**Background**

A maker of foam-cored panels lays rigid insulation boards onto its panel line by hand. The boards are light but large, and two people are needed all shift. The line needs an insulation board feeder: a machine that takes one board at a time off a stack, carries it across and sets it on the line, with a transfer table that holds the stack. The feeder is a middle-priced machine, and about six are built a year.

**Goals**

- Handle boards of 1,220 x 2,440 mm, 25 to 100 mm thick and up to 20 kg.
- Carry each board at least 1,350 mm, across its long side.
- Deliver at least four boards a minute.
- Take a stack at least 180 mm high and up to 2,000 N, and work it down to the last board unattended.
- Keep a carried board level within 10 mm from end to end.
- Keep hold of a board if one spot of its face leaks.

**Constraints**

- The line's infeed bed can be set from 900 to 1,050 mm above the floor.
- Floor space is 3.7 m across by 3.5 m along the transfer. Hall services hang at 2,300 mm.
- The site has a level concrete floor, plant air at 0.55 MPa, 24 V DC from the line's control cabinet and 400 V three-phase.
- The line's fence, with an interlocked gate, closes all four sides.
- An emergency stop must halt a carried board within 100 mm.
- If either electricity or air fails, the board must be held or lowered, not dropped.
- The hall is dry and dusty. Plant fitters do the servicing with ordinary tools.

The designer's answer:

## What the board asks for

A 20 kg board weighs 196 N. Its size sets the machine: 2,440 mm must pass between posts, and a long flat panel shows every tilt. At four a minute, a cycle has 15 s. The moving parts with a board come to an estimated 100 kg, of which about 56 kg hangs on the lift.

## Three choices that fix the layout

| Question | Chosen | Alternative | Why it loses |
|---|---|---|---|
| Carrying across | Portal with one overhead slide | Floor-standing arm | Must carry board and gripper, about 46 kg, for a move between two fixed places |
| Drive across | Rodless air cylinder, 1,500 mm stroke | Rod cylinder | Over 3,000 mm long when extended; the bay is 2,700 mm clear |
| | | Electric belt axis | Can stop anywhere, which two fixed places do not need, and adds a motor and drag chain |
| Reaching a falling stack | The table rises | Longer lift stroke | 150 + 203 = 353 mm of stroke to reach down to the table |

The posts stand 2,660 mm apart, which leaves 110 mm at each end of a board. Stack and line lie side by side under one portal.

## A lift that stays level under a low beam

Guide rods would have to rise through the carriage, whose plate is only 35 mm above the lift's adapter plate. A scissor on two sides is soft across its pins. I use folding leaves on all four sides, so two pairs of hinge lines at right angles keep the lower plate parallel to the upper one.

Links of 150 mm swing from 26 to 70 degrees for 150 mm of travel. A 63 mm air cylinder stands in the middle. The rod ends in a greased button with 3.5 mm of float each way, so the leaves take the side loads.

At full shuttle thrust the hanging 56 kg pushes sideways with 56 x 690 / 100 = 390 N. It acts about 0.5 m below the upper pins, on two pairs of leaves whose arms stand 190 mm apart. That puts 390 x 0.5 / (2 x 0.19) = 510 N, say 500, in a link arm, or 500 / (16 x 10) = 3 MPa at its knee eye. Stiffness decides, so the webs between the arms are also 10 mm plate.

## Holding a board that may leak

Six 75 mm bellows cups each have their own ejector. At 60 kPa of vacuum a cup holds 0.06 x 4,418 = 265 N, and five hold 1,325 N. The cup frame is 1,870 x 800 mm of welded aluminium tube, hung 168 mm below its hub on sloping braces and stays.

## Force needed and force available

| Axis | Needs | Has |
|---|---|---|
| Shuttle | 100 kg x 2.5 m/s² = 250 N | 0.55 x 1,257 mm² = 690 N |
| Lift, up | 56 kg = 550 N | 0.55 x 2,803 mm² = 1,540 N |
| Table | about 2,850 N own weight + 2,000 N stack = 4,850 N | 5,650 N |

**Shuttle bearings.** The carriage hangs from supported 25 mm shafts, so its four open bushings are loaded toward their openings. Weight gives 245 N each. Full thrust with no back pressure, and the mass 0.4 m below the shafts with the lift up, adds 690 x 0.4 / 0.44 = 630 N. A board gripped 0.1 m off centre adds 20 / 0.44 = 45 N. That is about 920 N, against 1,050 N, the 35 % of their 3,000 N rating that I allow in this direction.

**Slide beams.** Two 80 x 80 x 4 tubes carry slide, hangers and loaded carriage, about 2,400 N. Taken as a point load at mid-span, they sag about 2 mm. Knee braces shorten the cross beams' free span from 2,660 to 1,720 mm.

**Table.** A gearmotor drives two screw jacks through one line shaft, so both sides rise together. The jacks' Tr20 x 4 screws are self-locking. Four columns guide the table inside its legs, through adjustable acetal pads 395 mm apart in height.

## Pieces for six machines a year

No piece justifies tooling, so everything made starts as stock tube, angle, bar, plate or sheet.

| Pieces | Material | Process | What it asks of the shape |
|---|---|---|---|
| Portal, table frame and base | S235 | Sawn tube, angle and bar, MIG welded, painted | Square or simple mitred ends; vents in closed tubes |
| End plates, feet, link arms | S235 | Laser cut | Flat profiles; bush seats reamed after welding |
| Slide deck, lift plates, end blocks | 6061-T6 | Milled | Both shaft seats cut in one set-up |
| Cup frame | 6061-T6 | Sawn tube, TIG welded | Cup holes drilled after welding |
| Pivot pins | Hardened shaft steel | Cut, grooved | Clips at both ends |
| Line shaft | C45 bright bar | Cut off, keyways milled | One diameter throughout |
| Wear pads | Acetal | Turned, slot milled | Fine thread and screwdriver slot for setting |
| Table top | Plywood, laminate | Routed, glued | Full sheets |

Cylinders, guide shafts, bushings, jacks, gearmotor, valves, cups, ejectors and shock absorbers are bought.

## Air and signals to a moving frame

Coiled hoses hang from a bar under the slide beams: three feed the cups and one feeds the lift. Two coiled cords carry the signals. A thin mast keeps the coils off the left knee.

The vacuum valves are normally open and draw from a 5 l receiver behind a non-return valve, so loss of current leaves the suction on. Check valves at all four cylinder ports trap the air when the stop circuit opens.

## Building it and getting back in

1. Weld, level and anchor the table's base; lower the finished table over its columns and set the pads.
2. Bolt the long members between the two welded portal frames.
3. Build the slide on the bench with shafts, cylinder and carriage, then hang it by three clamped hangers.
4. Hang the cylinder and top plate, then the lower plate, and pin the leaves.
5. Bolt on the cup frame; connect hoses and cords.

Holes in the top plate under the adapter screws let the lift come off in one piece. Cups and ejectors unscrew singly.

## Check against the brief

| Target | Verdict |
|---|---|
| 20 kg board, 25 to 100 mm thick | Met: a raised 100 mm board clears the refilled stack by 45 mm |
| 1,350 mm carry | Met: 1,500 mm |
| Four a minute | Met by calculation: 6 s across and back at 0.5 m/s, 4 s of lift at 0.15 m/s, 1 s to grip and release, about 1 s for starts and stops; 12 s, while a stack lasts |
| Stack 180 mm, 2,000 N | Height met: 203 mm, and the last 25 mm board needs 178 of the table's 208 mm of travel. Lifting to be tested: the drive has 17 % in hand at an assumed jack efficiency of 25 % |
| Level within 10 mm | To be tested; estimate 4 mm over the board |
| One leaking spot | Met: five cups hold 1,325 N against 196 N; with a front corner cup lost and the board 0.1 m off centre, the most loaded of equally stiff cups carries about 76 N of its 265 N |
| Bed at 900 to 1,050 mm | Met: set to 1,053 mm less the board's thickness, so 953 to 1,028 mm |
| 3.7 x 3.5 m, under 2,300 mm | Met: about 3.30 x 3.10 m and 2,075 mm with hoses and cables |
| Stop within 100 mm | To be tested; estimate 75 mm |
| Failure of electricity or air | To be tested. Without plant air the receiver must last until the board is down: up to 1,500 / 500 = 3 s to finish the carry and 150 / 150 = 1 s of lowering, so 4 s, against about 5 s of suction by estimate. Its air use, with the shuttle and lift drawing on it too, has to be worked out first |
| Air at 0.55 MPa, 24 V and 400 V | Met: no other supply is needed |
| Dust, ordinary tools | Dust to be tested. Tools met: pin holes in the wear pads and the rod button would need a pin spanner, so each pad has a screwdriver slot and the button a socket for an 8 mm hexagon key |
| Middle price | Not costed; parts and labour have to be priced for six a year |

**Weak spots**

- The bushings have little margin at full thrust, so the throttles must stay set.
- If air and current fail together, the board is held for only about 5 s, by estimate, and then falls. So the feeder needs a lock for the fence's gate, which stays shut without current and opens only when no board hangs from the cups; a handle inside frees anyone shut in. Before release the lock must be tried with a board up and both supplies cut. Neither lock nor handle is in the model yet, so this hazard stays open.
- At the far end of its stroke the cup frame stands 100 mm past the table's centre. A centred stack is gripped off centre, which adds 196 x 0.1 = 20 N m, or about 17 N a corner cup.
- With the table down, the cups reach only the top of a full stack. Every later pick depends on the table drive.
- The stack is too low for whole packs, so the table needs frequent loading: it holds at most eight 25 mm boards, two minutes' work at four a minute. Whether the buyer can load that often is still to be asked.
- Low rails, 915 mm high, close both sides of the portal, so the line's bed has to come in through the near end frame. The buyer has yet to confirm that the line allows this.

design.py (build123d, millimetres) builds the pieces and their assembly, and ends with product, the parts list, where each made piece names the folder of its shop programs. Its other words: bodies: what moves as one, the first standing still; joins: how the copies of a body hold; joints: a tree, each at 0 in the pose drawn; stops: copies that meet at the end of a range; loops: pins that close a linkage; couples: gears, screws, belts and cables; followers: pushed along until they touch; cables: drawn only; order: each copy with the way it comes from, and how far; show: about six seconds of the product at work; stands: false if it is held, hung or bolted down; mounted: what a wall, door or bench holds; carries: the load of its use; yearly: how many are made in a year; spec: the ratings, loads, sizes and flows of such a product; drives: what moves each axis; tools: tool points with their payload; unit: two parts of one bought reducer or screw. Part 1 of 4:

FILE: design.py
"""Insulation board feeder: an air-driven shuttle and a four-sided folding lift carry a vacuum frame over a rising transfer table."""

import math

from build123d import *


X, Y, Z = Vector(1, 0, 0), Vector(0, 1, 0), Vector(0, 0, 1)
SIDES = (1, -1)
ON_BASE = (Align.CENTER, Align.CENTER, Align.MIN)
HANGING = (Align.CENTER, Align.CENTER, Align.MAX)

# Threads and holes
G14 = 13.16  # G1/4 pipe thread, ISO 228
PITCH = {3: 0.5, 4: 0.7, 5: 0.8, 6: 1, 8: 1.25, 10: 1.5, 12: 1.75, G14: 1.337}
TAP_DRILL = {3: 2.5, 4: 3.3, 5: 4.2, 6: 5, 8: 6.8, 10: 8.5, 12: 10.2, G14: 11.8}
CLEAR = {3: 3.4, 4: 4.5, 5: 5.5, 6: 6.6, 8: 9, 10: 11, 12: 13.5, 16: 18}
COUNTERBORE = {6: (11, 7), 8: (14.5, 9), 10: (17.5, 11)}  # diameter and depth for ISO 4762 heads
TAP_RUN_OUT = 3  # pitches of drilled hole under a blind thread
LEAD_IN = 0.5
EDGE_BREAK = 0.4  # on cut edges that a hand meets
DOWEL, DOWEL_LENGTH, DOWEL_DEPTH = 6, 16, 8  # ISO 2338 m6
DOWEL_PRESS, DOWEL_SLIP, DOWEL_CLOCK = 5.98, 6.03, 6.3  # of a pair, one dowel locates and the other only clocks
EAR_T = 5  # mounting ears of valves, boxes and switches

# Portal
POST, POST_WALL, POST_R = 80, 4, 8  # square tube
CLEAR_WIDTH = 2660
FAR_Y, NEAR_Y = 480, -2300
BEAM_Z = 1985  # underside of the top beams above the floor
POST_X, MID_Y, BAY = (CLEAR_WIDTH + POST) / 2, (FAR_Y + NEAR_Y) / 2, FAR_Y - NEAR_Y - POST
FOOT, FOOT_T, ANCHOR_PITCH = 200, 12, 150
LEVEL_BOLT, LEVEL_BOLT_LENGTH, LEVEL_BOLT_AT = 12, 25, (0, ANCHOR_PITCH / 2)  # each foot is jacked level, then shimmed and anchored
CAP_T = 4
BEAM_MID = BEAM_Z + POST / 2
POST_LENGTH = BEAM_Z + POST - CAP_T - FOOT_T
POST_MID = FOOT_T + POST_LENGTH / 2
SPLICE, SPLICE_T, SPLICE_R = (100, 190), 10, 6  # end plates by which the long members bolt to the two portal frames
RAIL_H, RAIL_Z, RAIL_BOLTS = 100, 865, (75, -75)
BEAM_PLATE_Z, BEAM_BOLTS = BEAM_Z + POST - SPLICE[1] / 2, (-20, -70)
SLIDE_SPLICE, SLIDE_BOLT_X = 430, 190
SPAN = BAY - 2 * SPLICE_T
SLEEVE, SLEEVE_WALL, SLEEVE_HOLE, SLEEVE_LENGTH = 20, 3, 20.5, POST - POST_WALL + 1  # keeps a splice bolt from crushing the tube
KNEE_LEG, KNEE_ANGLE = 470, 45
KNEE_LENGTH = KNEE_LEG / math.cos(math.radians(KNEE_ANGLE))
SLIDE_BEAM_X = 120
LUG_W, LUG_T = 40, 15
HOSE_BAR, HOSE_BAR_Y = (1000, 40, 10), -560
TAIL_XS, TAIL_HOLE, GLAND_XS = (350, 450, -460, -390), 13.5, (-330, -305)
GLAND, GLAND_PITCH, GLAND_DRILL = 12, 1.5, 10.5  # M12 x 1.5 cable gland, EN 60423
CURTAIN, CURTAIN_Z, CURTAIN_PITCH, CURTAIN_SCREW = (30, 530, 26), 1255, 555, 4  # light curtain
PANEL, PANEL_RISE, PANEL_AT = (400, 670, 6), 105, (1530, FAR_Y - POST / 2, 1210)
PANEL_UNITS = {"Valve island": (0, 160), "Air unit": (0, 0), "Junction box": (0, -165)}
PANEL_EAR_PITCH, STARTER_AT, EARTH_AT, EARTH_SCREW = 200, (70, 0), (170, -150), 6  # starter and earth stud on its back
RECEIVER, RECEIVER_AT, RECEIVER_EARS = (160, 300), (45, 320), (120, 190)  # on the panel's back
PICK_Z, LEVEL_X, LEVEL_PITCH = 1053, -180, 70  # the level sensor keeps the top of the stack 5 above the cups' lowest place
OVER_Z, STATION_Z, POST_PAD = PICK_Z + 22, 1300, (110, 30, 10)  # over-height beam behind the far posts, stop station on the near left one

# Transfer table: an accessory with its own drive, which raises the stack as it empties
TABLE, TABLE_Z = (2440, 1220), 850
TABLE_UP, TABLE_DOWN = 220, 8  # the solid stops, beyond the two limit switches
PLY_T, PLIES, WEAR_T = 22, 3, 2
LEG_TOP = TABLE_Z - WEAR_T - PLIES * PLY_T
LEG_X, GUIDE_X, LEG_Y, LEG_WALL, LEG_R = 270, 865, 550, 3, 6
LEG_LENGTH, COLUMN_CLEAR = 320, 5  # at the lower stop the top stays clear of the columns
COLUMN, COLUMN_WALL, COLUMN_R, COLUMN_LENGTH = 50, 4, 8, LEG_TOP - TABLE_DOWN - COLUMN_CLEAR - FOOT_T  # stands inside a guide leg
PAD, PAD_PITCH, PAD_LENGTH, PAD_ZS = 20, 1.5, 47, (135, 530)  # wear pads screw in through the outer walls of each guide leg
PAD_PLAY, PAD_TIP, PAD_TIP_H, PAD_SLOT = 0.1, 17, 5, (2, 4)  # set to this play, they take up 5 of error in a column's place
PAD_BOSS, PAD_DRILL, PAD_HOLE = (40, 40, 15), 18.5, 22
BASE_W, BASE_H = 40, 60  # tubes that tie columns and pedestals into one welded base
BASE_RAIL_LENGTH, BASE_TIE_LENGTH, BASE_TOP = 2 * GUIDE_X - COLUMN, LEG_Y - (COLUMN + POST) / 2, FOOT_T + BASE_H
GUIDE_LEG_LENGTH = LEG_TOP - TABLE_DOWN - BASE_TOP  # the guide legs land on the base, which is the table's lower solid stop
CLEAT, CLEAT_T, CLEAT_LENGTH, CLEAT_Z, CLEAT_BOLT_AT, CLEAT_PITCH = 40, 4, 160, 680, 22, 60  # its bolts hold the table's frame square for welding
BEARER, BEARER_T, BEARER_LENGTH, BEARER_XS = 50, 5, 2 * LEG_Y - POST, (295, 840)
BEARER_SCREW, BEARER_SCREW_Y = 30, 400
WOOD_SCREW, WOOD_PILOT, SHELF_PILOT = 5, 3.5, 17
SHELF_Z, SHELF, SHELF_SLOT, SHELF_SLOT_R = 540, (2440, 1010), 28, 7
TIE, TIE_WALL, TIE_R, TIE_Z, TIE_LENGTH = 40, 3, 6, 702, 2 * GUIDE_X + POST
SWITCH_AT, SWITCH_PITCH, SWITCH_STROKE = (-200, -555, 700), 24, 12
SWITCH_PRESSED, SWITCH_POST, SWITCH_POST_OVER = SWITCH_STROKE - TABLE_DOWN, (40, 15), 12
SWITCH_AXIS, SWITCH_REACH = 26, LEG_TOP - SWITCH_AT[2] + SWITCH_PRESSED
DOG, DOG_Z = (60, 25, 10), 120  # on the rear right guide leg; it meets the upper limit switch 5 past the empty table's pick height
TOP_SWITCH_AT = (GUIDE_X - POST, -SWITCH_AT[1], DOG_Z + TABLE_UP - SWITCH_STROKE + SWITCH_REACH)
LINE_SHAFT, LINE_SHAFT_LENGTH, LINE_SHAFT_Z, SHAFT_CHAMFER = 20, 1560, 660, 1
KEY_LENGTH, KEY_END, KEY_SLIDE, MOTOR_KEY_X = 20, 3, 25, -183  # the gearmotor's key slides in along a longer keyway
KEYS = {20: (6, 3.5, 2.8), 14: (5, 3, 2.3)}  # DIN 6885 by shaft size: key, depth in the shaft, depth in the hub
DROP_W, DROP_T, DROP_UP, DROP_HOLE, DROP_EARTH = 130, 6, 112, 24, (-45, 50)
DROP_DOWN, FLANGE_BOLTS, FLANGE_T = 40, 90, 11  # UCFL204 flange bearing
JACK, JACK_BASE, JACK_BOLTS, JACK_Y, JACK_SCREW_Y = (85, 86, 74), (85, 130, 12), (63, 110), 17, 32  # worm screw jack
JACK_SCREW, JACK_LEAD, JACK_RATIO, WORM, WORM_LENGTH = 20, 4, 4, 14, 140  # Tr20 x 4
LINE_SHAFT_Y = -JACK_SCREW_Y  # so that both screws stand on the table's centre line
MOTOR_RPM, MOTOR_TORQUE, JACK_EFFICIENCY = 1400, 3.6, 0.25  # N m
JACK_BEAM_H, JACK_PLATE = 60, (90, 130, 25)
PEDESTAL_LENGTH, PEDESTAL_CAP, PEDESTAL_CAP_T, CAP_HOLE, NUT_HOLE, NUT_BOLT_R = 280, 130, 10, 44, 33, 22.5
NUT_PLATE_SCREWS, NUT_PLATE_HOLE, WIDE_WASHER_T = 100, 16, 4  # the nut's plate finds the screw within 4 each way before it is clamped
CAP_Z = FOOT_T + PEDESTAL_LENGTH
NUT_Z = CAP_Z + 2 * PEDESTAL_CAP_T

# Slide; z = 0 is the top of its deck
SLIDE_Y, SLIDE_LENGTH, SLIDE_W, SLIDE_H, SLIDE_WALL = -650, 1820, 300, 115, 6
STROKE, SHUTTLE_AT = 1500, -80
HANGER, HANGER_YS, HANGER_BOLT_X, CLAMP_BOLT_X = (400, 100, 25), (-800, 0, 800), 180, 55
DECK_T, CHANNEL_W = 40, 112  # the rodless cylinder lies in a channel under the deck
SIDE_BAR, JOINT_YS = (25, SLIDE_LENGTH, SLIDE_H - DECK_T), range(-800, 801, 400)  # side bars and hook rails are screwed to the deck
HOOK_H, HOOK_LIP_T, HOOK_TIP_X, HOOK_IN_X, HOOK_TOP_X, HOOK_SLOPE, HOOK_SCREW_X = 35, 14, 64, 78, 98, 14, 88
HOOK_OUT_X = HOOK_TOP_X + HOOK_H * math.tan(math.radians(HOOK_SLOPE))
DECK_Z = BEAM_Z - HANGER[2] - HOOK_H
CLAMP = (150, 50, 20)
SHAFT, SHAFT_X, SHAFT_Z = 25, 88, -70
SUPPORT_W, SUPPORT_T, SUPPORT_H, SUPPORT_WEB, SUPPORT_NECK, SUPPORT_NECK_Z = 55, 6, 33, 21, 8, 11.5  # supported shaft SBR25
SUPPORT_HOLES, SHAFT_SCREW_YS, SHAFT_TAP = 35, range(-800, 801, 200), 18
SUPPORT_SLOT = 8  # the middle pair of holes places a shaft; the others are slots, which take up the error in its pitch
SEAT_Z, SEAT_FLOAT = SHAFT_Z + SUPPORT_H, 1.5  # the right shaft lies against a milled shoulder; the left is set by running the carriage along
SEAT_RIGHT, SEAT_LEFT = SHAFT_X + SUPPORT_W / 2, -SHAFT_X - SUPPORT_W / 2 - SEAT_FLOAT
SHIM_T = 2  # shim packs take up what the bought shafts and cylinder vary in length
SHAFT_LENGTH = BAND_LENGTH = SLIDE_LENGTH - 2 * SHIM_T
BOSS_X, BOSS_ZS = (SLIDE_W - SIDE_BAR[0]) / 2, (-12, -70)  # end screws in the deck and the side bars
END_T, END_H, TAB_W, TAB_H, END_R, TAB_R = 40, 103, 140, 145, 3, 8
END_TAP = 18
SHOCK_Z, SHOCK_HOLE, SHOCK_BOLT_R, SHOCK_STROKE = -87, 30, 42, 50
END_SQUARE = 84  # the four screws round the shock absorber
BAND_BORE, BAND_H, BAND_CAP, BAND_SUPPORT = 40, 54, (104, 40), (34, 300)  # rodless cylinder
BAND_Z = -SLIDE_WALL - BAND_H / 2
YOKE = (40, 150, 24)  # the piston's carrier
PASSAGE, PORT_Y, PORT_HOLE = 8, (BAND_LENGTH - BAND_CAP[1]) / 2, 24  # each nipple screws into the cylinder's own port, clear of the deck
REED_REACH, REED_SLOT = 22, 10  # from a reed's screw to where it senses; its slot sets it 5 each way
REED_Y, LEAD_HOLE, LEAD_HOLE_AT = STROKE / 2 - REED_REACH, 10, (42, 680)
VALVE_AT, VALVE_PITCH, VALVE_TAP, THROTTLE_Y = (133, -660), 130, 10, -460

# Carriage
CARRIAGE, CARRIAGE_TOP = (300, 290, 20), DECK_Z - 120
BLOCK, BLOCK_Y, BLOCK_SCREWS, BLOCK_GAP = (60, 65, 65), 110, 40, 30
BLOCK_AXIS = DECK_Z + SHAFT_Z - CARRIAGE_TOP
BUSHING, BUSHING_LENGTH, BUSHING_GAP, BUSHING_FLARE = 40, 58, 12.5, 25  # ISO 10285, open and self-aligning
LOCATOR, LOCATOR_HOLE, LOCATOR_DEPTH = 4, 4.3, 2.5  # a screw seats on the block and its tip stands in the bushing's locating hole
STRIKER, STRIKER_SCREWS, FORK = (60, 85, 50), 40, (42, 15.1)  # the fork lets the piston's carrier float, and is set to it by the screws
BLOCK_TAP, STRIKER_TAP, EDGE_TAP = 15, 20, 16
STRIKER_Y = (CARRIAGE[1] - STRIKER[1]) / 2
BUMPER_H = (SLIDE_LENGTH - STROKE - CARRIAGE[1]) / 2
SPACER, SPACER_X, SPACER_SCREW_Y = (40, 290, 35), 92, 45
ADAPTER = (350, 300, 20)
ADAPTER_Z = CARRIAGE_TOP - CARRIAGE[2] - SPACER[2] - ADAPTER[2]
VALVE_PLATE, VALVE_PLATE_SCREWS = (160, 190, 6), 100
VALVE_PLATE_UNITS = {"Lift valve": (0, 150), "Lift regulator": (0, 65)}

# Lift: a Sarrus linkage of eight like leaves round an air cylinder
LIFT_PLATE, TOP_T, BOTTOM_T, PLATE_R, TOP_SCREWS = 300, 25, 20, 3, 250
PIVOT_R, PIVOT_DROP, LINK, LINK_ANGLE = 130, 45, 150, 54
LIFT_UP, LIFT_DOWN = 110, 40
LINK_RISE, LINK_RUN = LINK * math.sin(math.radians(LINK_ANGLE)), LINK * math.cos(math.radians(LINK_ANGLE))
ARM_T, ARM_ROOT_R, ARM_KNEE_R = 10, 22, 15
WEB, WEB_OUT = (86, 180, ARM_T), 5  # the webs' stiffness in twist keeps the cup frame level
PIN, PIN_BORE, BUSH, BUSH_LENGTH, BUSH_FLANGE, BUSH_FLANGE_T, END_PLAY = 12, 12.03, 14, 9, 20, 1, 0.4
BUSH_OVERSIZE, CLIP_PLAY, KNEE_PLAY = 0.04, 0.85, 1.3  # the clips leave room for arms of plate that runs thick
LEAF_HALF, LEAF_SHIFT = WEB[1] / 2 + ARM_T, (ARM_T + BUSH_FLANGE_T + END_PLAY) / 2
GROOVE, GROOVE_W, CLIP_T, PIN_END, WASHER_T = 9, 1.15, 1.1, 3, 2.5  # DIN 6799 9
ROOT_GRIP, KNEE_GRIP = LEAF_HALF + CLIP_PLAY, LEAF_HALF + LEAF_SHIFT + WASHER_T + KNEE_PLAY
YOKE_W, YOKE_DEPTH, YOKE_BASE, YOKE_EAR, YOKE_OVER, YOKE_FILLET = WEB[1] - 2 * (BUSH_FLANGE_T + END_PLAY), 32, 12, 20, 16, 8
YOKE_SCREW_U, YOKE_DOWEL_U = 22, 48
TOP_Z = ADAPTER_Z - TOP_T
KNEE_Z = TOP_Z - PIVOT_DROP - LINK_RISE
BOTTOM_Z = KNEE_Z - LINK_RISE - PIVOT_DROP
RAM_BORE, RAM_CAP, RAM_LENGTH, RAM_REAR, RAM_FRONT, RAM_BOLTS, ROD, PISTON_T = 63, 78, 211, 16, 26, 56.5, 20, 18
WINDOW, WINDOW_R, HOSE_HOLE, HOSE_HOLE_Y, ELBOW_HOLE, ADAPTER_DOWEL_X = 100, 8, 32, 75, 24, 62
ACCESS_HOLE = 18  # under each adapter screw, so that the lift comes off in one
ROD_BLOCK, ROD_BOSS, ROD_BLOCK_SCREWS = (110, 70, 22), (62, 13), (88, 46)
BUTTON, BUTTON_T, BUTTON_STUD, BUTTON_ROOM, ROD_ROOM = 36, 10, 20, (43, 10.7), 27  # the greased rod joint floats further than the linkage sways
ROD_THREAD, BUTTON_RELIEF, BUTTON_RELIEF_W, THREAD_CHAMFER = 12, 9.4, 3, 1.2
BUTTON_SOCKET, BUTTON_SOCKET_DEPTH, BUTTON_PILOT = 8.05, 5, (8.2, 7)  # for an 8 key; the pilot hole takes the broach's chips

# Cup frame
HUB_T, HUB_SCREWS, HUB_DOWEL_X = 8, 100, 70
HUB_Z = BOTTOM_Z - BOTTOM_T - HUB_T
FRAME, BAR, BAR_WALL, BAR_R = (1870, 800), 40, 3, 4  # square tube
BAR_Y, CROSS_LENGTH = (FRAME[1] - BAR) / 2, FRAME[1] - 2 * BAR
END_BAR_X, MID_BAR_X, MID_BAR_W = 905, 390, 80
BRACE_RISE, BRACE_ANGLE, BRACE_Y = 168, 31, 125
BRACE_LENGTH, BRACE_RUN = BRACE_RISE / math.sin(math.radians(BRACE_ANGLE)), BRACE_RISE / math.tan(math.radians(BRACE_ANGLE))
FRAME_Z = HUB_Z - BRACE_RISE
SPINE_W, SPINE_CAP_T = 60, 3
SPINE_LENGTH = LIFT_PLATE - 2 * SPINE_CAP_T
STAY, STAY_Y, STAY_PLAN_ANGLE = 30, 115, 41
STAY_WAY = Vector((BAR_Y - BAR / 2 - STAY_Y) / math.tan(math.radians(STAY_PLAN_ANGLE)), STAY_Y - BAR_Y + BAR / 2, -BRACE_RISE)
CUP, CUP_H, CUP_Y = 75, 45, 290
STEM, STEM_HOLE, STEM_PITCH, STEM_H, STEM_BORE = 16, 16.5, 1.5, 66, 8
STEM_BODY, STEM_BODY_HOLE, STEM_DROP, STEM_SHOULDER = 22, 22.5, 3, BAR - BAR_WALL  # the shoulder bears inside the top wall of the bar
SPIGOT_LENGTH, RELIEF, RELIEF_W, STEM_RELIEF = 10, 11, 2.4, 13.8  # thread reliefs
STEM_THREAD = STEM_H - STEM_SHOULDER - RELIEF_W
EJECTOR = (60, 26, 26)
MANIFOLD, MANIFOLD_BORE_Z, MANIFOLD_SCREWS, MANIFOLD_PORT, MANIFOLD_TAP = (40, 56, 30), 10, ((11, 15), (-11, -15)), 10, 12
MANIFOLD_INLET, FRONT_MANIFOLD_X, REAR_MANIFOLD_X = 14, 830, -90
PLUG_X, PLUG_PITCH, SENSOR_HOLE = -660, 50, 18.5
MAST, MAST_LENGTH, MAST_LEAN, MAST_HOLE = 6, 355, 7, 6.2  # fends the coils off the left knee
MAST_BLOCK, MAST_BLOCK_AT, MAST_U, HOSE_CLIP_U = (60, 20, 25), (-277, -BRACE_Y - BAR / 2 - 10, 70), 18, -10
KEY_HOLE = 10  # lets a screw and its key through the far wall of a bar
VENT = 5  # lets the air out of a tube while it is welded shut


def grid(a, b):
    return [(i * a / 2, j * b / 2) for i in SIDES for j in SIDES]


def quarter_turns(spots):
    return [p for x, y in spots for p in ((x, y), (-y, x), (-x, -y), (y, -x))]


def level(spots, z):
    return [(x, y, z) for x, y in spots]


# Hole patterns, each in its piece's coordinates
ANCHOR_SPOTS = grid(ANCHOR_PITCH, ANCHOR_PITCH)
CURTAIN_SPOTS = [(0, -POST / 2, CURTAIN_Z + s * CURTAIN_PITCH / 2 - POST_MID) for s in SIDES]
POST_BOLT_ZS = [RAIL_Z + z for z in RAIL_BOLTS] + [BEAM_PLATE_Z + z for z in BEAM_BOLTS]
POST_SPOTS = [(0, POST / 2, z - POST_MID) for z in POST_BOLT_ZS]
CROSS_BEAM_SPOTS = [(POST / 2, 0, s * SLIDE_BOLT_X) for s in SIDES]
PANEL_SPOTS = [(x + s * PANEL_EAR_PITCH / 2, y) for x, y in PANEL_UNITS.values() for s in SIDES] + [(LEVEL_X, PICK_Z - PANEL_AT[2] + s * LEVEL_PITCH / 2)
    for s in SIDES]
STARTER_SPOTS = [(STARTER_AT[0], STARTER_AT[1] + s * PANEL_EAR_PITCH / 2) for s in SIDES]
RECEIVER_SPOTS = [(RECEIVER_AT[0] + u, RECEIVER_AT[1] + v) for u, v in grid(*RECEIVER_EARS)]
POST_PAD_SPOTS = [(s * LEVEL_PITCH / 2, 0) for s in SIDES]
BEARER_SPOTS = [(BEARER_SCREW, BEARER_T, s * BEARER_SCREW_Y) for s in SIDES]
PILOT_SPOTS, OUTER_PILOT_SPOTS = [grid(2 * (x - BEARER_SCREW), 2 * BEARER_SCREW_Y) for x in BEARER_XS]
GUIDE_LEG_Z = LEG_TOP - GUIDE_LEG_LENGTH / 2
CLEAT_SPOTS = [(CLEAT_T, CLEAT_BOLT_AT, k * CLEAT_PITCH) for k in (-1, 0, 1)]
END_KEY_X = LINE_SHAFT_LENGTH / 2 - KEY_END - KEY_LENGTH / 2
KEYWAYS = [(END_KEY_X, KEY_LENGTH), (MOTOR_KEY_X + KEY_SLIDE / 2, KEY_LENGTH + KEY_SLIDE), (-END_KEY_X, KEY_LENGTH)]  # middle and length
NUT_PLATE_SPOTS = grid(NUT_PLATE_SCREWS, NUT_PLATE_SCREWS)
JACK_SPOTS = grid(*JACK_BOLTS)
NUT_SPOTS = [(NUT_BOLT_R * math.cos(math.radians(a)), NUT_BOLT_R * math.sin(math.radians(a))) for a in range(30, 360, 60)]
FLANGE_SPOTS = [(s * FLANGE_BOLTS / 2, 0) for s in SIDES]
SHAFT_FOOT_SPOTS = [(s * SUPPORT_HOLES / 2, y) for s in SIDES for y in SHAFT_SCREW_YS]
SHAFT_SCREW_SPOTS = [(s * SHAFT_X + u, y) for s in SIDES for u, y in SHAFT_FOOT_SPOTS]
HOOK_SPOTS, SIDE_BAR_SPOTS = [[(s * x, y) for s in SIDES for y in JOINT_YS] for x in (HOOK_SCREW_X, BOSS_X)]
PORT_SPOTS = [(0, s * PORT_Y) for s in SIDES]
SUPPORT_SPOTS = grid(2 * BAND_SUPPORT[0], 2 * BAND_SUPPORT[1])
LEAD_SPOTS = [(LEAD_HOLE_AT[0], s * LEAD_HOLE_AT[1]) for s in SIDES]
VALVE_SPOTS = [(VALVE_AT[0], VALVE_AT[1] + s * VALVE_PITCH / 2) for s in SIDES]
THROTTLE_SPOT = (SLIDE_W / 2, THROTTLE_Y, BOSS_ZS[0])
BOSS_SPOTS = [(s * BOSS_X, z) for s in SIDES for z in BOSS_ZS]
SHAFT_SPOTS = [(s * SHAFT_X, SHAFT_Z) for s in SIDES]
BAND_SPOTS = [(s * END_SQUARE / 2, SHOCK_Z + END_SQUARE / 2) for s in SIDES]
BUMPER_SPOTS = [(s * END_SQUARE / 2, SHOCK_Z - END_SQUARE / 2) for s in SIDES]
SHOCK_SPOTS = [(x, SHOCK_Z + y) for x, y in quarter_turns([(SHOCK_BOLT_R, 0)])]
BLOCK_CENTRES = grid(2 * SHAFT_X, 2 * BLOCK_Y)
BLOCK_SPOTS = grid(BLOCK_SCREWS, BLOCK_SCREWS)
CARRIAGE_BLOCK_SPOTS = [(x + u, y + v) for x, y in BLOCK_CENTRES for u, v in BLOCK_SPOTS]
STRIKER_SPOTS = [(0, (FORK[1] + s * STRIKER_SCREWS) / 2) for s in SIDES]
CARRIAGE_STRIKER_SPOTS = [(0, s * (STRIKER_Y + v)) for s in SIDES for _, v in STRIKER_SPOTS]
SPACER_SPOTS = grid(2 * SPACER_X, 2 * SPACER_SCREW_Y)
TOP_SPOTS, RAM_SPOTS = grid(TOP_SCREWS, TOP_SCREWS), grid(RAM_BOLTS, RAM_BOLTS)
ADAPTER_DOWEL_SPOTS = [(s * ADAPTER_DOWEL_X, 0) for s in SIDES]
ADAPTER_EDGE_SPOTS = [(ADAPTER[0] / 2, s * VALVE_PLATE_SCREWS / 2, ADAPTER[2] / 2) for s in SIDES]
VALVE_PLATE_FOOT_SPOTS = [(s * VALVE_PLATE_SCREWS / 2, ADAPTER[2] / 2) for s in SIDES]
VALVE_PLATE_SPOTS = [(x + s * VALVE_PITCH / 2, y) for x, y in VALVE_PLATE_UNITS.values() for s in SIDES]
YOKE_SCREW_SPOTS = quarter_turns([(PIVOT_R, LEAF_SHIFT + s * YOKE_SCREW_U) for s in SIDES])
YOKE_DOWEL_SPOTS = quarter_turns([(PIVOT_R, LEAF_SHIFT + s * YOKE_DOWEL_U) for s in SIDES])
ROD_BLOCK_SPOTS, HUB_SPOTS = grid(*ROD_BLOCK_SCREWS), grid(HUB_SCREWS, HUB_SCREWS)
HUB_DOWEL_SPOTS = [(s * HUB_DOWEL_X, 0) for s in SIDES]
PLUG_SPOTS = [(s * PLUG_PITCH / 2, 0) for s in SIDES]


def manifold_holes(along):
    """A manifold's screw holes on the underside of a frame tube, which lies along Z with its top at +Y."""
    return [(-u, -BAR / 2, along + v) for u, v in MANIFOLD_SCREWS]


def switch_spots(z):
    """A limit switch's screw holes in its post."""
    return [(s * SWITCH_PITCH / 2, -SWITCH_POST[1] / 2, z - BASE_TOP) for s in SIDES]


def pad_spots(out):
    return [tuple(out * POST / 2 + Z * (z - GUIDE_LEG_Z)) for z in PAD_ZS]


def cleat_spots(hand):
    """The cleat's threads in a guide leg's inner wall."""
    return [(-POST / 2, hand * (v - POST / 2), CLEAT_Z + z - GUIDE_LEG_Z) for _, v, z in CLEAT_SPOTS]


FRONT_BAR_SPOTS = manifold_holes(FRONT_MANIFOLD_X) + [(0, -BAR / 2, PLUG_X + u) for u, _ in PLUG_SPOTS]
PLUG_BRACE_SPOTS = [(-BAR / 2, 0, u) for u, _ in PLUG_SPOTS]
CUP_SPOTS, UNDER_MIDDLE = [(0, -BAR / 2, s * CUP_Y) for s in SIDES], [(0, -BAR / 2, 0)]


def pose(at, z=Z, x=None):
    z = Vector(z).normalized()
    return Plane(at, x_dir=x or (Y if abs(z.X) > 0.9 else X), z_dir=z).location


def on(spots, out=Z):
    """Places on a face that looks toward out."""
    return Locations(*[pose(spot, out) for spot in spots])


def drilled(d, depth, lead_in=0):
    Cylinder(d / 2, depth, align=HANGING, mode=Mode.SUBTRACT)
    if lead_in:
        Cone(d / 2, d / 2 + lead_in, lead_in, align=HANGING, mode=Mode.SUBTRACT)


def drill_depth(size, depth):
    return math.ceil(depth + TAP_RUN_OUT * PITCH[size])


def tapped(size, depth):
    """A blind thread, with its core hole running on below it."""
    drilled(size, depth)
    drilled(TAP_DRILL[size], drill_depth(size, depth))


def counterbored(size, depth):
    drilled(CLEAR[size], depth)
    drilled(*COUNTERBORE[size])


def stepped(near, far, tube):
    """A hole across a square tube, wider in the near wall, so that only the far wall is clamped."""
    drilled(far, tube[1])
    drilled(near, tube[2])


def dowel_holes(spots, out, depth):
    for spot, fit in zip(spots, (DOWEL_SLIP, DOWEL_CLOCK)):
        with on([spot], out):
            drilled(fit, depth, LEAD_IN)


def keyway(d, length):
    """The room of a round-ended keyway along x, in a shaft of that size whose top lies at z = 0."""
    width, depth, _ = KEYS[d]
    with BuildSketch() as slot:
        SlotOverall(length, width)
    return Solid.extrude(slot.sketch.face(), (0, 0, -depth))


def hub_keyway(d, length):
    """On the -y side of a bore that runs down from z = 0."""
    width, _, depth = KEYS[d]
    Box(width + 0.03, d / 2 + depth, length, align=(Align.CENTER, Align.MAX, Align.MAX), mode=Mode.SUBTRACT)


def tube_section(w, h, wall, r):
    with BuildSketch() as section:
        RectangleRounded(w, h, r)
        RectangleRounded(w - 2 * wall, h - 2 * wall, r - wall, mode=Mode.SUBTRACT)
    return section.sketch


def end_rims(part, axis):
    """The edges of the two faces that end a piece along that axis."""
    groups = part.edges().group_by(axis)
    return groups[0] + groups[-1]


def mitre(z, across, bevel=0):
    """Saws off the end of a tube at z."""
    normal = Vector(-math.tan(math.radians(across)), -math.tan(math.radians(bevel)), 1)
    split(bisect_by=Plane((0, 0, z), z_dir=normal), keep=Keep.BOTTOM if z > 0 else Keep.TOP)


POST_TUBE, RAIL_TUBE = (POST, POST, POST_WALL, POST_R), (POST, RAIL_H, POST_WALL, POST_R)
LEG_TUBE, TIE_TUBE = (POST, POST, LEG_WALL, LEG_R), (TIE, TIE, TIE_WALL, TIE_R)
COLUMN_TUBE, JACK_BEAM_TUBE = (COLUMN, COLUMN, COLUMN_WALL, COLUMN_R), (POST, JACK_BEAM_H, LEG_WALL, LEG_R)
BASE_TUBE = (BASE_W, BASE_H, LEG_WALL, LEG_R)
BAR_TUBE, MID_BAR_TUBE, SPINE_TUBE, STAY_TUBE = [(w, h, BAR_WALL, BAR_R) for w, h in ((BAR, BAR), (MID_BAR_W, BAR), (SPINE_W, BAR), (STAY, STAY))]


# Portal


def make_foot_plate():
    with BuildPart() as foot:
        with BuildSketch():
            RectangleRounded(FOOT, FOOT, 10)
            with Locations(*ANCHOR_SPOTS):
                Circle(CLEAR[16] / 2, mode=Mode.SUBTRACT)
            Circle(CLEAR[16] / 2, mode=Mode.SUBTRACT)  # vents and drains the tube
        extrude(amount=FOOT_T)
        with Locations(LEVEL_BOLT_AT):
            Hole(LEVEL_BOLT / 2)
    return foot.part


def make_post():
    with BuildPart() as post:
        extrude(tube_section(*POST_TUBE), POST_LENGTH / 2, both=True)
        with on(POST_SPOTS, Y):
            stepped(SLEEVE_HOLE, CLEAR[12], POST_TUBE)
    return post.part


def make_splice_sleeve():
    with BuildPart() as sleeve:
        Cylinder(SLEEVE / 2, SLEEVE_LENGTH, align=ON_BASE)
        Hole(SLEEVE / 2 - SLEEVE_WALL)
    return sleeve.part


def make_curtain_post():
    with BuildPart() as post:
        add(make_post())
        with on(CURTAIN_SPOTS, -Y):
            drilled(CURTAIN_SCREW, POST_WALL)
    return post.part


def make_splice(size, bolts):
    with BuildPart() as plate:
        with BuildSketch():
            RectangleRounded(*size, SPLICE_R)
            with Locations(*bolts):
                Circle(CLEAR[12] / 2, mode=Mode.SUBTRACT)
        extrude(amount=SPLICE_T)
    return plate.part


def make_rail_plate():
    return make_splice(SPLICE, [(0, z) for z in RAIL_BOLTS])


def make_beam_plate():
    return make_splice(SPLICE, [(0, z) for z in BEAM_BOLTS])


def make_slide_beam_plate():
    return make_splice((SLIDE_SPLICE, POST), [(s * SLIDE_BOLT_X, 0) for s in SIDES])


def make_vented_tube(section, length):
    with BuildPart() as tube:
        extrude(tube_section(*section), length / 2, both=True)
        with on([(0, -section[1] / 2, 0)], -Y):
            drilled(VENT, section[2])
    return tube.part


def make_low_rail():
    return make_vented_tube(RAIL_TUBE, SPAN)


def make_long_beam():
    return make_vented_tube(POST_TUBE, SPAN)


def make_cross_beam():
    with BuildPart() as beam:
        extrude(tube_section(*POST_TUBE), CLEAR_WIDTH / 2, both=True)
        with on(CROSS_BEAM_SPOTS, X):
            stepped(SLEEVE_HOLE, CLEAR[12], POST_TUBE)
    return beam.part


def make_post_cap():
    with BuildPart() as cap:
        with BuildSketch():
            RectangleRounded(POST - POST_WALL, POST - POST_WALL, POST_R - POST_WALL / 2)
        extrude(amount=CAP_T)
    return cap.part


def make_knee_brace():
    with BuildPart() as brace:
        extrude(tube_section(*POST_TUBE), KNEE_LENGTH, both=True)
        mitre(-KNEE_LENGTH / 2, -KNEE_ANGLE)
        mitre(KNEE_LENGTH / 2, KNEE_ANGLE)
        with on([(-POST / 2, 0, 0)], -X):
            drilled(VENT, POST_WALL)
    return brace.part


def make_hanger_lug():
    with BuildPart() as lug:
        Box(LUG_W, HANGER[1], LUG_T, align=ON_BASE)
        Hole(12 / 2)
    return lug.part


def make_hose_bar():
    with BuildPart() as bar:
        Box(*HOSE_BAR, align=ON_BASE)
        chamfer(end_rims(bar, Axis.X), EDGE_BREAK)
        with Locations(*[(x, 0) for x in TAIL_XS]):
            Hole(TAIL_HOLE / 2)
        with Locations(*[(x, 0) for x in GLAND_XS]):
            Hole(GLAND / 2)
    return bar.part


def make_air_panel():
    with BuildPart() as panel:
        with BuildSketch():
            with Locations((0, PANEL_RISE)):
                RectangleRounded(*PANEL[:2], 10)
        extrude(amount=PANEL[2])
        with Locations(*PANEL_SPOTS, *STARTER_SPOTS, *RECEIVER_SPOTS):
            Hole(5 / 2)
        with Locations(EARTH_AT):
            Hole(EARTH_SCREW / 2)
        chamfer([rim for rim in end_rims(panel, Axis.Z) if rim.is_closed], EDGE_BREAK)
    return panel.part


def make_post_pad():
    with BuildPart() as pad:
        Box(*POST_PAD, align=ON_BASE)
        with Locations(*POST_PAD_SPOTS):
            Hole(5 / 2)
    return pad.part


# Transfer table


def make_leg(length):
    with BuildPart() as leg:
        extrude(tube_section(*LEG_TUBE), length / 2, both=True)
    return leg.part


def make_table_leg():
    """Its lower end stays open, so both rims are broken there."""
    with BuildPart() as leg:
        add(make_leg(LEG_LENGTH))
        chamfer(leg.edges().group_by(Axis.Z)[0], EDGE_BREAK)
    return leg.part


def make_handed_leg(hand):
    """The wear pads pass through its two outer walls, at +x and at hand times +y."""
    with BuildPart() as leg:
        extrude(tube_section(*LEG_TUBE), GUIDE_LEG_LENGTH / 2, both=True)
        for out in (X, Y * hand):
            with on(pad_spots(out), out):
                drilled(PAD_HOLE, LEG_WALL)
        with on(cleat_spots(hand), -X):
            drilled(6, LEG_WALL)
    return leg.part


def make_guide_leg():
    return make_handed_leg(1)


def make_opposite_guide_leg():
    return make_handed_leg(-1)


def make_pad_boss():
    with BuildPart() as boss:
        Box(*PAD_BOSS, align=ON_BASE)
        Hole(PAD / 2)
    return boss.part


def make_wear_pad():
    """z = 0 is the face that runs on the column; a screwdriver sets it."""
    with BuildPart() as pad:
        with BuildSketch(Plane.XZ):
            Polygon((0, 0), (PAD_TIP / 2 - 1, 0), (PAD_TIP / 2, 1), (PAD_TIP / 2, PAD_TIP_H), (PAD / 2, PAD_TIP_H + (PAD - PAD_TIP) / 2),
                    (PAD / 2, PAD_LENGTH), (0, PAD_LENGTH), align=None)
        revolve(axis=Axis.Z)
        with Locations((0, 0, PAD_LENGTH)):
            Box(2 * PAD, *PAD_SLOT, align=HANGING, mode=Mode.SUBTRACT)
    return pad.part


def make_cleat():
    with BuildPart() as cleat:
        with BuildSketch():
            Rectangle(CLEAT, CLEAT_T, align=Align.MIN)
            Rectangle(CLEAT_T, CLEAT, align=Align.MIN)
        extrude(amount=CLEAT_LENGTH / 2, both=True)
        with on(CLEAT_SPOTS, X):
            drilled(CLEAR[6], CLEAT_T)
    return cleat.part


def make_switch_dog():
    with BuildPart() as dog:
        Box(*DOG, align=ON_BASE)
    return dog.part


def make_base_rail():
    return make_vented_tube(BASE_TUBE, BASE_RAIL_LENGTH)


def make_base_tie():
    return make_vented_tube(BASE_TUBE, BASE_TIE_LENGTH)


def make_pedestal():
    return make_leg(PEDESTAL_LENGTH)


def make_pedestal_cap():
    with BuildPart() as cap:
        with BuildSketch():
            RectangleRounded(PEDESTAL_CAP, PEDESTAL_CAP, LEG_R)
            Circle(CAP_HOLE / 2, mode=Mode.SUBTRACT)
        extrude(amount=PEDESTAL_CAP_T)
        with Locations(*NUT_PLATE_SPOTS):
            Hole(8 / 2)
    return cap.part


def make_nut_plate():
    with BuildPart() as plate:
        with BuildSketch():
            RectangleRounded(PEDESTAL_CAP + 2 * LEG_R, PEDESTAL_CAP + 2 * LEG_R, LEG_R)
            Circle(NUT_HOLE / 2, mode=Mode.SUBTRACT)
            with Locations(*NUT_PLATE_SPOTS):
                Circle(NUT_PLATE_HOLE / 2, mode=Mode.SUBTRACT)
        extrude(amount=PEDESTAL_CAP_T)
        with Locations(*NUT_SPOTS):
            Hole(6 / 2)
    return plate.part


def make_guide_column():
    with BuildPart() as column:
        extrude(tube_section(*COLUMN_TUBE), COLUMN_LENGTH / 2, both=True)
    return column.part


def make_switch_bar(z):
    with BuildPart() as post:
        Box(*SWITCH_POST, z + SWITCH_POST_OVER - BASE_TOP, align=ON_BASE)
        with on(switch_spots(z), -Y):
            drilled(5, SWITCH_POST[1])
    return post.part


def make_switch_post():
    return make_switch_bar(SWITCH_AT[2])


def make_top_switch_post():
    return make_switch_bar(TOP_SWITCH_AT[2])


def make_jack_beam():
    with BuildPart() as beam:
        extrude(tube_section(*JACK_BEAM_TUBE), BEARER_LENGTH / 2, both=True)
        with on([(0, JACK_BEAM_H / 2, 0)], Y):
            drilled(VENT, LEG_WALL)
    return beam.part


def make_jack_plate():
    with BuildPart() as plate:
        Box(*JACK_PLATE, align=ON_BASE)
        with Locations(*JACK_SPOTS):
            Hole(8 / 2)
    return plate.part


def make_bearer():
    with BuildPart() as bearer:
        with BuildSketch():
            Rectangle(BEARER, BEARER_T, align=Align.MIN)
            Rectangle(BEARER_T, BEARER, align=Align.MIN)
        extrude(amount=BEARER_LENGTH / 2, both=True)
        with on(BEARER_SPOTS, Y):
            CounterSinkHole(CLEAR[WOOD_SCREW] / 2, WOOD_SCREW, BEARER_T, 90)
    return bearer.part


def make_tie_rail():
    with BuildPart() as rail:
        extrude(tube_section(*TIE_TUBE), TIE_LENGTH / 2, both=True)
        chamfer(end_rims(rail, Axis.Z), EDGE_BREAK)
    return rail.part


def make_drop_plate():
    with BuildPart() as plate:
        with BuildSketch():
            with Locations((0, (DROP_UP - DROP_DOWN) / 2)):
                RectangleRounded(DROP_W, DROP_UP + DROP_DOWN, 10)
            Circle(DROP_HOLE / 2, mode=Mode.SUBTRACT)
            with Locations(*FLANGE_SPOTS):
                Circle(CLEAR[10] / 2, mode=Mode.SUBTRACT)
        extrude(amount=DROP_T)
        with Locations(DROP_EARTH):
            Hole(EARTH_SCREW / 2)
    return plate.part


def make_line_shaft():
    with BuildPart() as shaft:
        Cylinder(LINE_SHAFT / 2, LINE_SHAFT_LENGTH)
        chamfer(shaft.edges().filter_by(GeomType.CIRCLE), SHAFT_CHAMFER)
        for middle, length in KEYWAYS:
            with Locations(pose((0, LINE_SHAFT / 2, middle), Y, Z)):
                add(keyway(LINE_SHAFT, length), mode=Mode.SUBTRACT)
    return shaft.part


def make_table_ply():
    with BuildPart() as ply:
        Box(*TABLE, PLY_T, align=ON_BASE)
        with Locations(*PILOT_SPOTS):
            Hole(WOOD_PILOT / 2)
    return ply.part


def make_wear_sheet():
    with BuildPart() as sheet:
        with BuildSketch():
            RectangleRounded(*TABLE, 3)
        extrude(amount=WEAR_T)
    return sheet.part


def make_shelf():
    with BuildPart() as shelf:
        Box(*SHELF, PLY_T, align=ON_BASE)
        with BuildSketch():
            with Locations(*[(s * SHELF[0] / 2, 0) for s in SIDES]):
                RectangleRounded(SHELF[0] - 2 * BEARER_XS[1], SHELF_SLOT, SHELF_SLOT_R)
        extrude(amount=PLY_T, mode=Mode.SUBTRACT)
        with on(level(PILOT_SPOTS + OUTER_PILOT_SPOTS, 0), -Z):
            drilled(WOOD_PILOT, SHELF_PILOT)
    return shelf.part


# Slide


def make_slide_body():
    """The deck: both shaft seats and the channel between them are milled in one set-up."""
    with BuildPart() as body:
        Box(SLIDE_W, SLIDE_LENGTH, DECK_T, align=HANGING)
        with Locations((SEAT_LEFT, 0, SEAT_Z)):
            Box(SEAT_RIGHT - SEAT_LEFT, SLIDE_LENGTH, DECK_T, align=(Align.MIN, Align.CENTER, Align.MAX), mode=Mode.SUBTRACT)
        with Locations((0, 0, -SLIDE_WALL)):
            Box(CHANNEL_W, SLIDE_LENGTH, DECK_T, align=HANGING, mode=Mode.SUBTRACT)
        with on(level(SHAFT_SCREW_SPOTS, SEAT_Z), -Z):
            tapped(6, SHAFT_TAP)
        with on(level(HOOK_SPOTS, 0)):
            tapped(8, END_TAP)
        with on(level(SIDE_BAR_SPOTS, 0)):
            counterbored(8, DECK_T)
        for spots, d in ((SUPPORT_SPOTS, CLEAR[6]), (LEAD_SPOTS, LEAD_HOLE), (PORT_SPOTS, PORT_HOLE)):
            with on(level(spots, 0)):
                drilled(d, SLIDE_WALL)
        with on(level(VALVE_SPOTS, 0)):
            tapped(5, VALVE_TAP)
        with on([THROTTLE_SPOT], X):
            tapped(5, VALVE_TAP)
        for s in SIDES:
            with on([(t * BOSS_X, s * SLIDE_LENGTH / 2, BOSS_ZS[0]) for t in SIDES], Y * s):
                tapped(8, END_TAP)
    return body.part


def make_side_bar():
    """z = 0 is its lower edge."""
    with BuildPart() as bar:
        Box(*SIDE_BAR, align=ON_BASE)
        with on([(0, y, SIDE_BAR[2]) for y in JOINT_YS]):
            tapped(8, END_TAP)
        for s in SIDES:
            with on([(0, s * SLIDE_LENGTH / 2, SLIDE_H + BOSS_ZS[1])], Y * s):
                tapped(8, END_TAP)
    return bar.part


def make_hook_rail():
    """As the right one lies on the deck; the clamp bars bear under its lip."""
    lip = HOOK_H - HOOK_LIP_T
    with BuildPart() as rail:
        with BuildSketch(Plane.XZ):
            Polygon((HOOK_IN_X, 0), (HOOK_OUT_X, 0), (HOOK_TOP_X, HOOK_H), (HOOK_TIP_X, HOOK_H), (HOOK_TIP_X, lip), (HOOK_IN_X, lip), align=None)
        extrude(amount=SLIDE_LENGTH / 2, both=True)
        with on([(HOOK_SCREW_X, y, HOOK_H) for y in JOINT_YS]):
            counterbored(8, HOOK_H)
    return rail.part


def beside_tab(corner):
    return abs(abs(corner.X) - TAB_W / 2) + abs(corner.Y + END_H) < 0.01


def make_end_block():
    """Lies flat: z = 0 is the face on the slide body, y = 0 its top edge."""
    with BuildPart() as block:
        with BuildSketch() as outline:
            Rectangle(SLIDE_W, END_H, align=(Align.CENTER, Align.MAX))
            Rectangle(TAB_W, TAB_H, align=(Align.CENTER, Align.MAX))
            fillet([v for v in outline.vertices() if not beside_tab(v)], END_R)
            fillet([v for v in outline.vertices() if beside_tab(v)], TAB_R)
        extrude(amount=END_T)
        with on(level(BOSS_SPOTS + SHAFT_SPOTS + BAND_SPOTS + BUMPER_SPOTS, END_T)):
            counterbored(8, END_T)
        with on(level(SHOCK_SPOTS, END_T)):
            tapped(8, END_TAP)
        with on([(0, SHOCK_Z, END_T)]):
            drilled(SHOCK_HOLE, END_T, LEAD_IN)
    return block.part


def make_hanger():
    with BuildPart() as hanger:
        Box(*HANGER, align=ON_BASE)
        chamfer(end_rims(hanger, Axis.X), EDGE_BREAK)
        with Locations(*[(s * x, 0) for x in (HANGER_BOLT_X, CLAMP_BOLT_X) for s in SIDES]):
            Hole(CLEAR[12] / 2)
    return hanger.part


def make_clamp_bar():
    with BuildPart() as bar:
        Box(*CLAMP, align=ON_BASE)
        with GridLocations(2 * CLAMP_BOLT_X, 0, 2, 1):
            Hole(12 / 2)
    return bar.part


# Carriage


def make_carriage_plate():
    with BuildPart() as plate:
        with BuildSketch():
            RectangleRounded(*CARRIAGE[:2], PLATE_R)
        extrude(amount=CARRIAGE[2])
        with on(level(CARRIAGE_BLOCK_SPOTS, 0), -Z):
            counterbored(6, CARRIAGE[2])
        with on(level(CARRIAGE_STRIKER_SPOTS, 0), -Z):
            counterbored(10, CARRIAGE[2])
        with Locations(*SPACER_SPOTS):
            Hole(10 / 2)
    return plate.part


def make_bushing_block():
    """Stands on its end: the bore lies along z, the foot at -y."""
    with BuildPart() as block:
        with BuildSketch():
            with Locations((0, -BLOCK_AXIS)):
                Rectangle(BLOCK[0], BLOCK[2], align=(Align.CENTER, Align.MIN))
            Rectangle(BLOCK_GAP, BLOCK[2], align=(Align.CENTER, Align.MIN), mode=Mode.SUBTRACT)
        extrude(amount=BLOCK[1] / 2, both=True)
        with on([(0, 0, BLOCK[1] / 2)]):
            drilled(BUSHING, BLOCK[1], LEAD_IN)
        with on([(u, -BLOCK_AXIS, v) for u, v in BLOCK_SPOTS], -Y):
            tapped(6, BLOCK_TAP)
        with on([(BLOCK[0] / 2, 0, 0)], X):
            drilled(LOCATOR, BLOCK[0] / 2)
    return block.part


def make_striker():
    with BuildPart() as striker:
        Box(*STRIKER, align=ON_BASE)
        with BuildSketch():
            with Locations((0, -STRIKER[1] / 2)):
                Rectangle(*FORK, align=(Align.CENTER, Align.MIN))
        extrude(amount=STRIKER[2], mode=Mode.SUBTRACT)
        with on(level(STRIKER_SPOTS, 0), -Z):
            tapped(10, STRIKER_TAP)
    return striker.part


def make_spacer():
    with BuildPart() as spacer:
        Box(*SPACER, align=ON_BASE)
        with GridLocations(0, 2 * SPACER_SCREW_Y, 1, 2):
            Hole(CLEAR[10] / 2)
    return spacer.part


def make_adapter_plate():
    with BuildPart() as plate:
        with BuildSketch():
            RectangleRounded(*ADAPTER[:2], PLATE_R)
        extrude(amount=ADAPTER[2])
        with on(level(SPACER_SPOTS, 0), -Z):
            counterbored(10, ADAPTER[2])
        dowel_holes(level(ADAPTER_DOWEL_SPOTS, 0), -Z, ADAPTER[2])
        with Locations(*TOP_SPOTS):
            Hole(10 / 2)
        with Locations(*RAM_SPOTS):
            Hole(CLEAR[8] / 2)
        Hole(ELBOW_HOLE / 2)
        with Locations((0, HOSE_HOLE_Y)):
            Hole(HOSE_HOLE / 2)
        with on(ADAPTER_EDGE_SPOTS, X):
            tapped(8, EDGE_TAP)
    return plate.part

def make_valve_plate():
    with BuildPart() as plate:
        with BuildSketch():
            RectangleRounded(*VALVE_PLATE[:2], 6, align=(Align.CENTER, Align.MIN))
            with Locations(*VALVE_PLATE_FOOT_SPOTS):
                Circle(CLEAR[8] / 2, mode=Mode.SUBTRACT)
        extrude(amount=VALVE_PLATE[2])
        with Locations(*VALVE_PLATE_SPOTS):
            Hole(5 / 2)
    return plate.part


# Lift


def make_top_plate():
    """z = 0 is the face that carries the pivot yokes."""
    with BuildPart() as plate:
        with BuildSketch():
            RectangleRounded(LIFT_PLATE, LIFT_PLATE, PLATE_R)
            RectangleRounded(WINDOW, WINDOW, WINDOW_R, mode=Mode.SUBTRACT)
        extrude(amount=-TOP_T)
        with Locations((0, -HOSE_HOLE_Y)):
            Hole(HOSE_HOLE / 2)
        with Locations(*TOP_SPOTS):
            Hole(CLEAR[10] / 2)
        with Locations(*SPACER_SPOTS):
            Hole(ACCESS_HOLE / 2)
        with Locations(*YOKE_SCREW_SPOTS):
            Hole(8 / 2)
        with Locations(*YOKE_DOWEL_SPOTS, *ADAPTER_DOWEL_SPOTS):
            drilled(DOWEL_PRESS, TOP_T, LEAD_IN)
    return plate.part


def make_bottom_plate():
    """z = 0 is the face that carries the pivot yokes."""
    with BuildPart() as plate:
        with BuildSketch():
            RectangleRounded(LIFT_PLATE, LIFT_PLATE, PLATE_R)
        extrude(amount=-BOTTOM_T)
        with Locations(*YOKE_SCREW_SPOTS, *ROD_BLOCK_SPOTS):
            Hole(8 / 2)
        with Locations(*HUB_SPOTS):
            Hole(10 / 2)
        with Locations(*YOKE_DOWEL_SPOTS, *HUB_DOWEL_SPOTS):
            drilled(DOWEL_PRESS, BOTTOM_T, LEAD_IN)
    return plate.part


def make_pivot_yoke():
    """Lies on its side: the pin runs along x, the foot is at y = 0."""
    with BuildPart() as yoke:
        with BuildSketch() as outline:
            Rectangle(YOKE_W, PIVOT_DROP + YOKE_OVER, align=(Align.CENTER, Align.MIN))
            with Locations((0, YOKE_BASE)):
                RectangleRounded(YOKE_W - 2 * YOKE_EAR, 2 * PIVOT_DROP, YOKE_FILLET, align=(Align.CENTER, Align.MIN), mode=Mode.SUBTRACT)
            chamfer(outline.vertices().group_by(Axis.Y)[-1], 1)
        extrude(amount=YOKE_DEPTH / 2, both=True)
        for s in SIDES:
            with on([(s * YOKE_W / 2, PIVOT_DROP, 0)], X * s):
                drilled(PIN_BORE, YOKE_EAR, LEAD_IN)
        with on([(s * YOKE_SCREW_U, 0, 0) for s in SIDES], -Y):
            drilled(CLEAR[8], YOKE_BASE)
        dowel_holes([(s * YOKE_DOWEL_U, 0, 0) for s in SIDES], -Y, YOKE_BASE)
    return yoke.part


def make_link_arm():
    with BuildPart() as arm:
        with BuildSketch():
            lean = math.degrees(math.asin((ARM_ROOT_R - ARM_KNEE_R) / LINK))
            with BuildLine():
                root = CenterArc((0, 0), ARM_ROOT_R, 90 - lean, 180 + 2 * lean)
                knee = CenterArc((LINK, 0), ARM_KNEE_R, lean - 90, 180 - 2 * lean)
                Line(root @ 1, knee @ 0)
                Line(knee @ 1, root @ 0)
            make_face()
        extrude(amount=ARM_T)
        with on([(0, 0, ARM_T), (LINK, 0, ARM_T)]):
            drilled(BUSH, ARM_T, LEAD_IN)
    return arm.part


def make_link_web():
    with BuildPart() as web:
        Box(*WEB, align=ON_BASE)
    return web.part


def make_pin(grip):
    with BuildPart() as pin:
        Cylinder(PIN / 2, 2 * (grip + GROOVE_W + PIN_END))
        chamfer(pin.edges().filter_by(GeomType.CIRCLE), LEAD_IN)
        with BuildSketch(Plane.XZ):
            with Locations(*[(PIN / 2, s * (grip + GROOVE_W / 2)) for s in SIDES]):
                Rectangle(PIN - GROOVE, GROOVE_W)
        revolve(axis=Axis.Z, mode=Mode.SUBTRACT)
    return pin.part


def make_root_pin():
    return make_pin(ROOT_GRIP)


def make_knee_pin():
    return make_pin(KNEE_GRIP)


def make_rod_block():
    with BuildPart() as block:
        with BuildSketch():
            RectangleRounded(*ROD_BLOCK[:2], PLATE_R)
        extrude(amount=ROD_BLOCK[2])
        with Locations((0, 0, ROD_BLOCK[2])):
            Cylinder(ROD_BOSS[0] / 2, ROD_BOSS[1], align=ON_BASE)
        with Locations(*ROD_BLOCK_SPOTS):
            Hole(CLEAR[8] / 2)
        Hole(ROD_ROOM / 2)
        with on([(0, 0, 0)], -Z):
            drilled(*BUTTON_ROOM, LEAD_IN)
    return block.part


def make_rod_button():
    top = BUTTON_T + BUTTON_STUD
    with BuildPart() as button:
        with BuildSketch(Plane.XZ):
            Polygon(
                (0, 0), (BUTTON / 2 - LEAD_IN, 0), (BUTTON / 2, LEAD_IN), (BUTTON / 2, BUTTON_T - LEAD_IN), (BUTTON / 2 - LEAD_IN, BUTTON_T),
                (BUTTON_RELIEF / 2, BUTTON_T), (BUTTON_RELIEF / 2, BUTTON_T + BUTTON_RELIEF_W), (ROD_THREAD / 2, BUTTON_T + BUTTON_RELIEF_W),
                (ROD_THREAD / 2, top - THREAD_CHAMFER), (ROD_THREAD / 2 - THREAD_CHAMFER, top), (0, top), align=None)
        revolve(axis=Axis.Z)
        with on([(0, 0, 0)], -Z):
            drilled(*BUTTON_PILOT)
        with BuildSketch():
            RegularPolygon(BUTTON_SOCKET / 2, 6, major_radius=False)
        extrude(amount=BUTTON_SOCKET_DEPTH, mode=Mode.SUBTRACT)
    return button.part


# Cup frame


def make_hub_plate():
    with BuildPart() as plate:
        with BuildSketch():
            RectangleRounded(LIFT_PLATE, LIFT_PLATE, PLATE_R)
            with Locations(*HUB_SPOTS):
                Circle(CLEAR[10] / 2, mode=Mode.SUBTRACT)
        extrude(amount=HUB_T)
        dowel_holes(level(HUB_DOWEL_SPOTS, HUB_T), Z, HUB_T)
    return plate.part


def make_spine():
    return make_vented_tube(SPINE_TUBE, SPINE_LENGTH)


def make_spine_cap():
    with BuildPart() as cap:
        with BuildSketch():
            RectangleRounded(SPINE_W, BAR, BAR_R)
        extrude(amount=SPINE_CAP_T)
    return cap.part


def make_front_bar():
    with BuildPart() as bar:
        extrude(tube_section(*BAR_TUBE), FRAME[0] / 2, both=True)
        with on(FRONT_BAR_SPOTS, -Y):
            stepped(KEY_HOLE, CLEAR[5], BAR_TUBE)
        with on(UNDER_MIDDLE, -Y):
            Hole(SENSOR_HOLE / 2)
    return bar.part


def make_rear_bar():
    with BuildPart() as bar:
        extrude(tube_section(*BAR_TUBE), FRAME[0] / 2, both=True)
        with on(manifold_holes(REAR_MANIFOLD_X), -Y):
            stepped(KEY_HOLE, CLEAR[5], BAR_TUBE)
    return bar.part


def make_end_bar():
    with BuildPart() as bar:
        extrude(tube_section(*BAR_TUBE), CROSS_LENGTH / 2, both=True)
        with on(CUP_SPOTS, -Y):
            stepped(STEM_BODY_HOLE, STEM_HOLE, BAR_TUBE)
        with on(manifold_holes(0), -Y):
            stepped(KEY_HOLE, CLEAR[5], BAR_TUBE)
    return bar.part


def make_middle_bar():
    with BuildPart() as bar:
        extrude(tube_section(*MID_BAR_TUBE), CROSS_LENGTH / 2, both=True)
        with on(UNDER_MIDDLE, -Y):
            stepped(STEM_BODY_HOLE, STEM_HOLE, MID_BAR_TUBE)
    return bar.part


def make_frame_brace():
    with BuildPart() as brace:
        extrude(tube_section(*BAR_TUBE), BRACE_LENGTH, both=True)
        for s in SIDES:
            mitre(s * BRACE_LENGTH / 2, 90 - BRACE_ANGLE)
        with on([(-BAR / 2, 0, 0)], -X):
            drilled(VENT, BAR_WALL)
    return brace.part


def make_plug_brace():
    with BuildPart() as brace:
        extrude(tube_section(*BAR_TUBE), BRACE_LENGTH, both=True)
        for s in SIDES:
            mitre(s * BRACE_LENGTH / 2, 90 - BRACE_ANGLE)
        with on(PLUG_BRACE_SPOTS, -X):
            stepped(KEY_HOLE, CLEAR[5], BAR_TUBE)
    return brace.part


def stay_plane(hand):
    """A diagonal stay runs from the spine's side to the inside of the front bar; hand 1 is the right one."""
    way = Vector(hand * STAY_WAY.X, STAY_WAY.Y, STAY_WAY.Z)
    return Plane(Vector(hand * SPINE_W / 2, -STAY_Y, HUB_Z - BAR / 2 - 1) + way / 2, x_dir=Z.cross(way), z_dir=way)


def stay_cuts(hand):
    """Mitre and bevel at the spine, then at the bar."""
    plane = stay_plane(hand)
    return [[math.degrees(math.atan(-face.dot(axis) / face.dot(plane.z_dir))) for axis in (plane.x_dir, plane.y_dir)] for face in (X, Y)]


def make_stay(hand):
    with BuildPart() as stay:
        extrude(tube_section(*STAY_TUBE), STAY_WAY.length, both=True)
        for s, cut in zip((-1, 1), stay_cuts(hand)):
            mitre(s * STAY_WAY.length / 2, *cut)
        with on([(0, -STAY / 2, 0)], -Y):
            drilled(VENT, BAR_WALL)
    return stay.part


def make_right_stay():
    return make_stay(1)


def make_left_stay():
    return make_stay(-1)


def make_mast_block():
    """Welded on the front left brace; it carries the mast and the hose clip."""
    with BuildPart() as block:
        Box(*MAST_BLOCK, align=ON_BASE)
        with Locations((MAST_U, 0)):
            Hole(MAST_HOLE / 2)
        with on([(MAST_U, -MAST_BLOCK[1] / 2, MAST_BLOCK[2] / 2)], -Y):
            drilled(5, MAST_BLOCK[1] / 2)
        with on([(HOSE_CLIP_U, -MAST_BLOCK[1] / 2, MAST_BLOCK[2] / 2)], -Y):
            tapped(5, MANIFOLD_TAP)
    return block.part


def make_hose_mast():
    with BuildPart() as mast:
        Cylinder(MAST / 2, MAST_LENGTH, align=ON_BASE)
        chamfer(mast.edges().filter_by(GeomType.CIRCLE), LEAD_IN)
    return mast.part
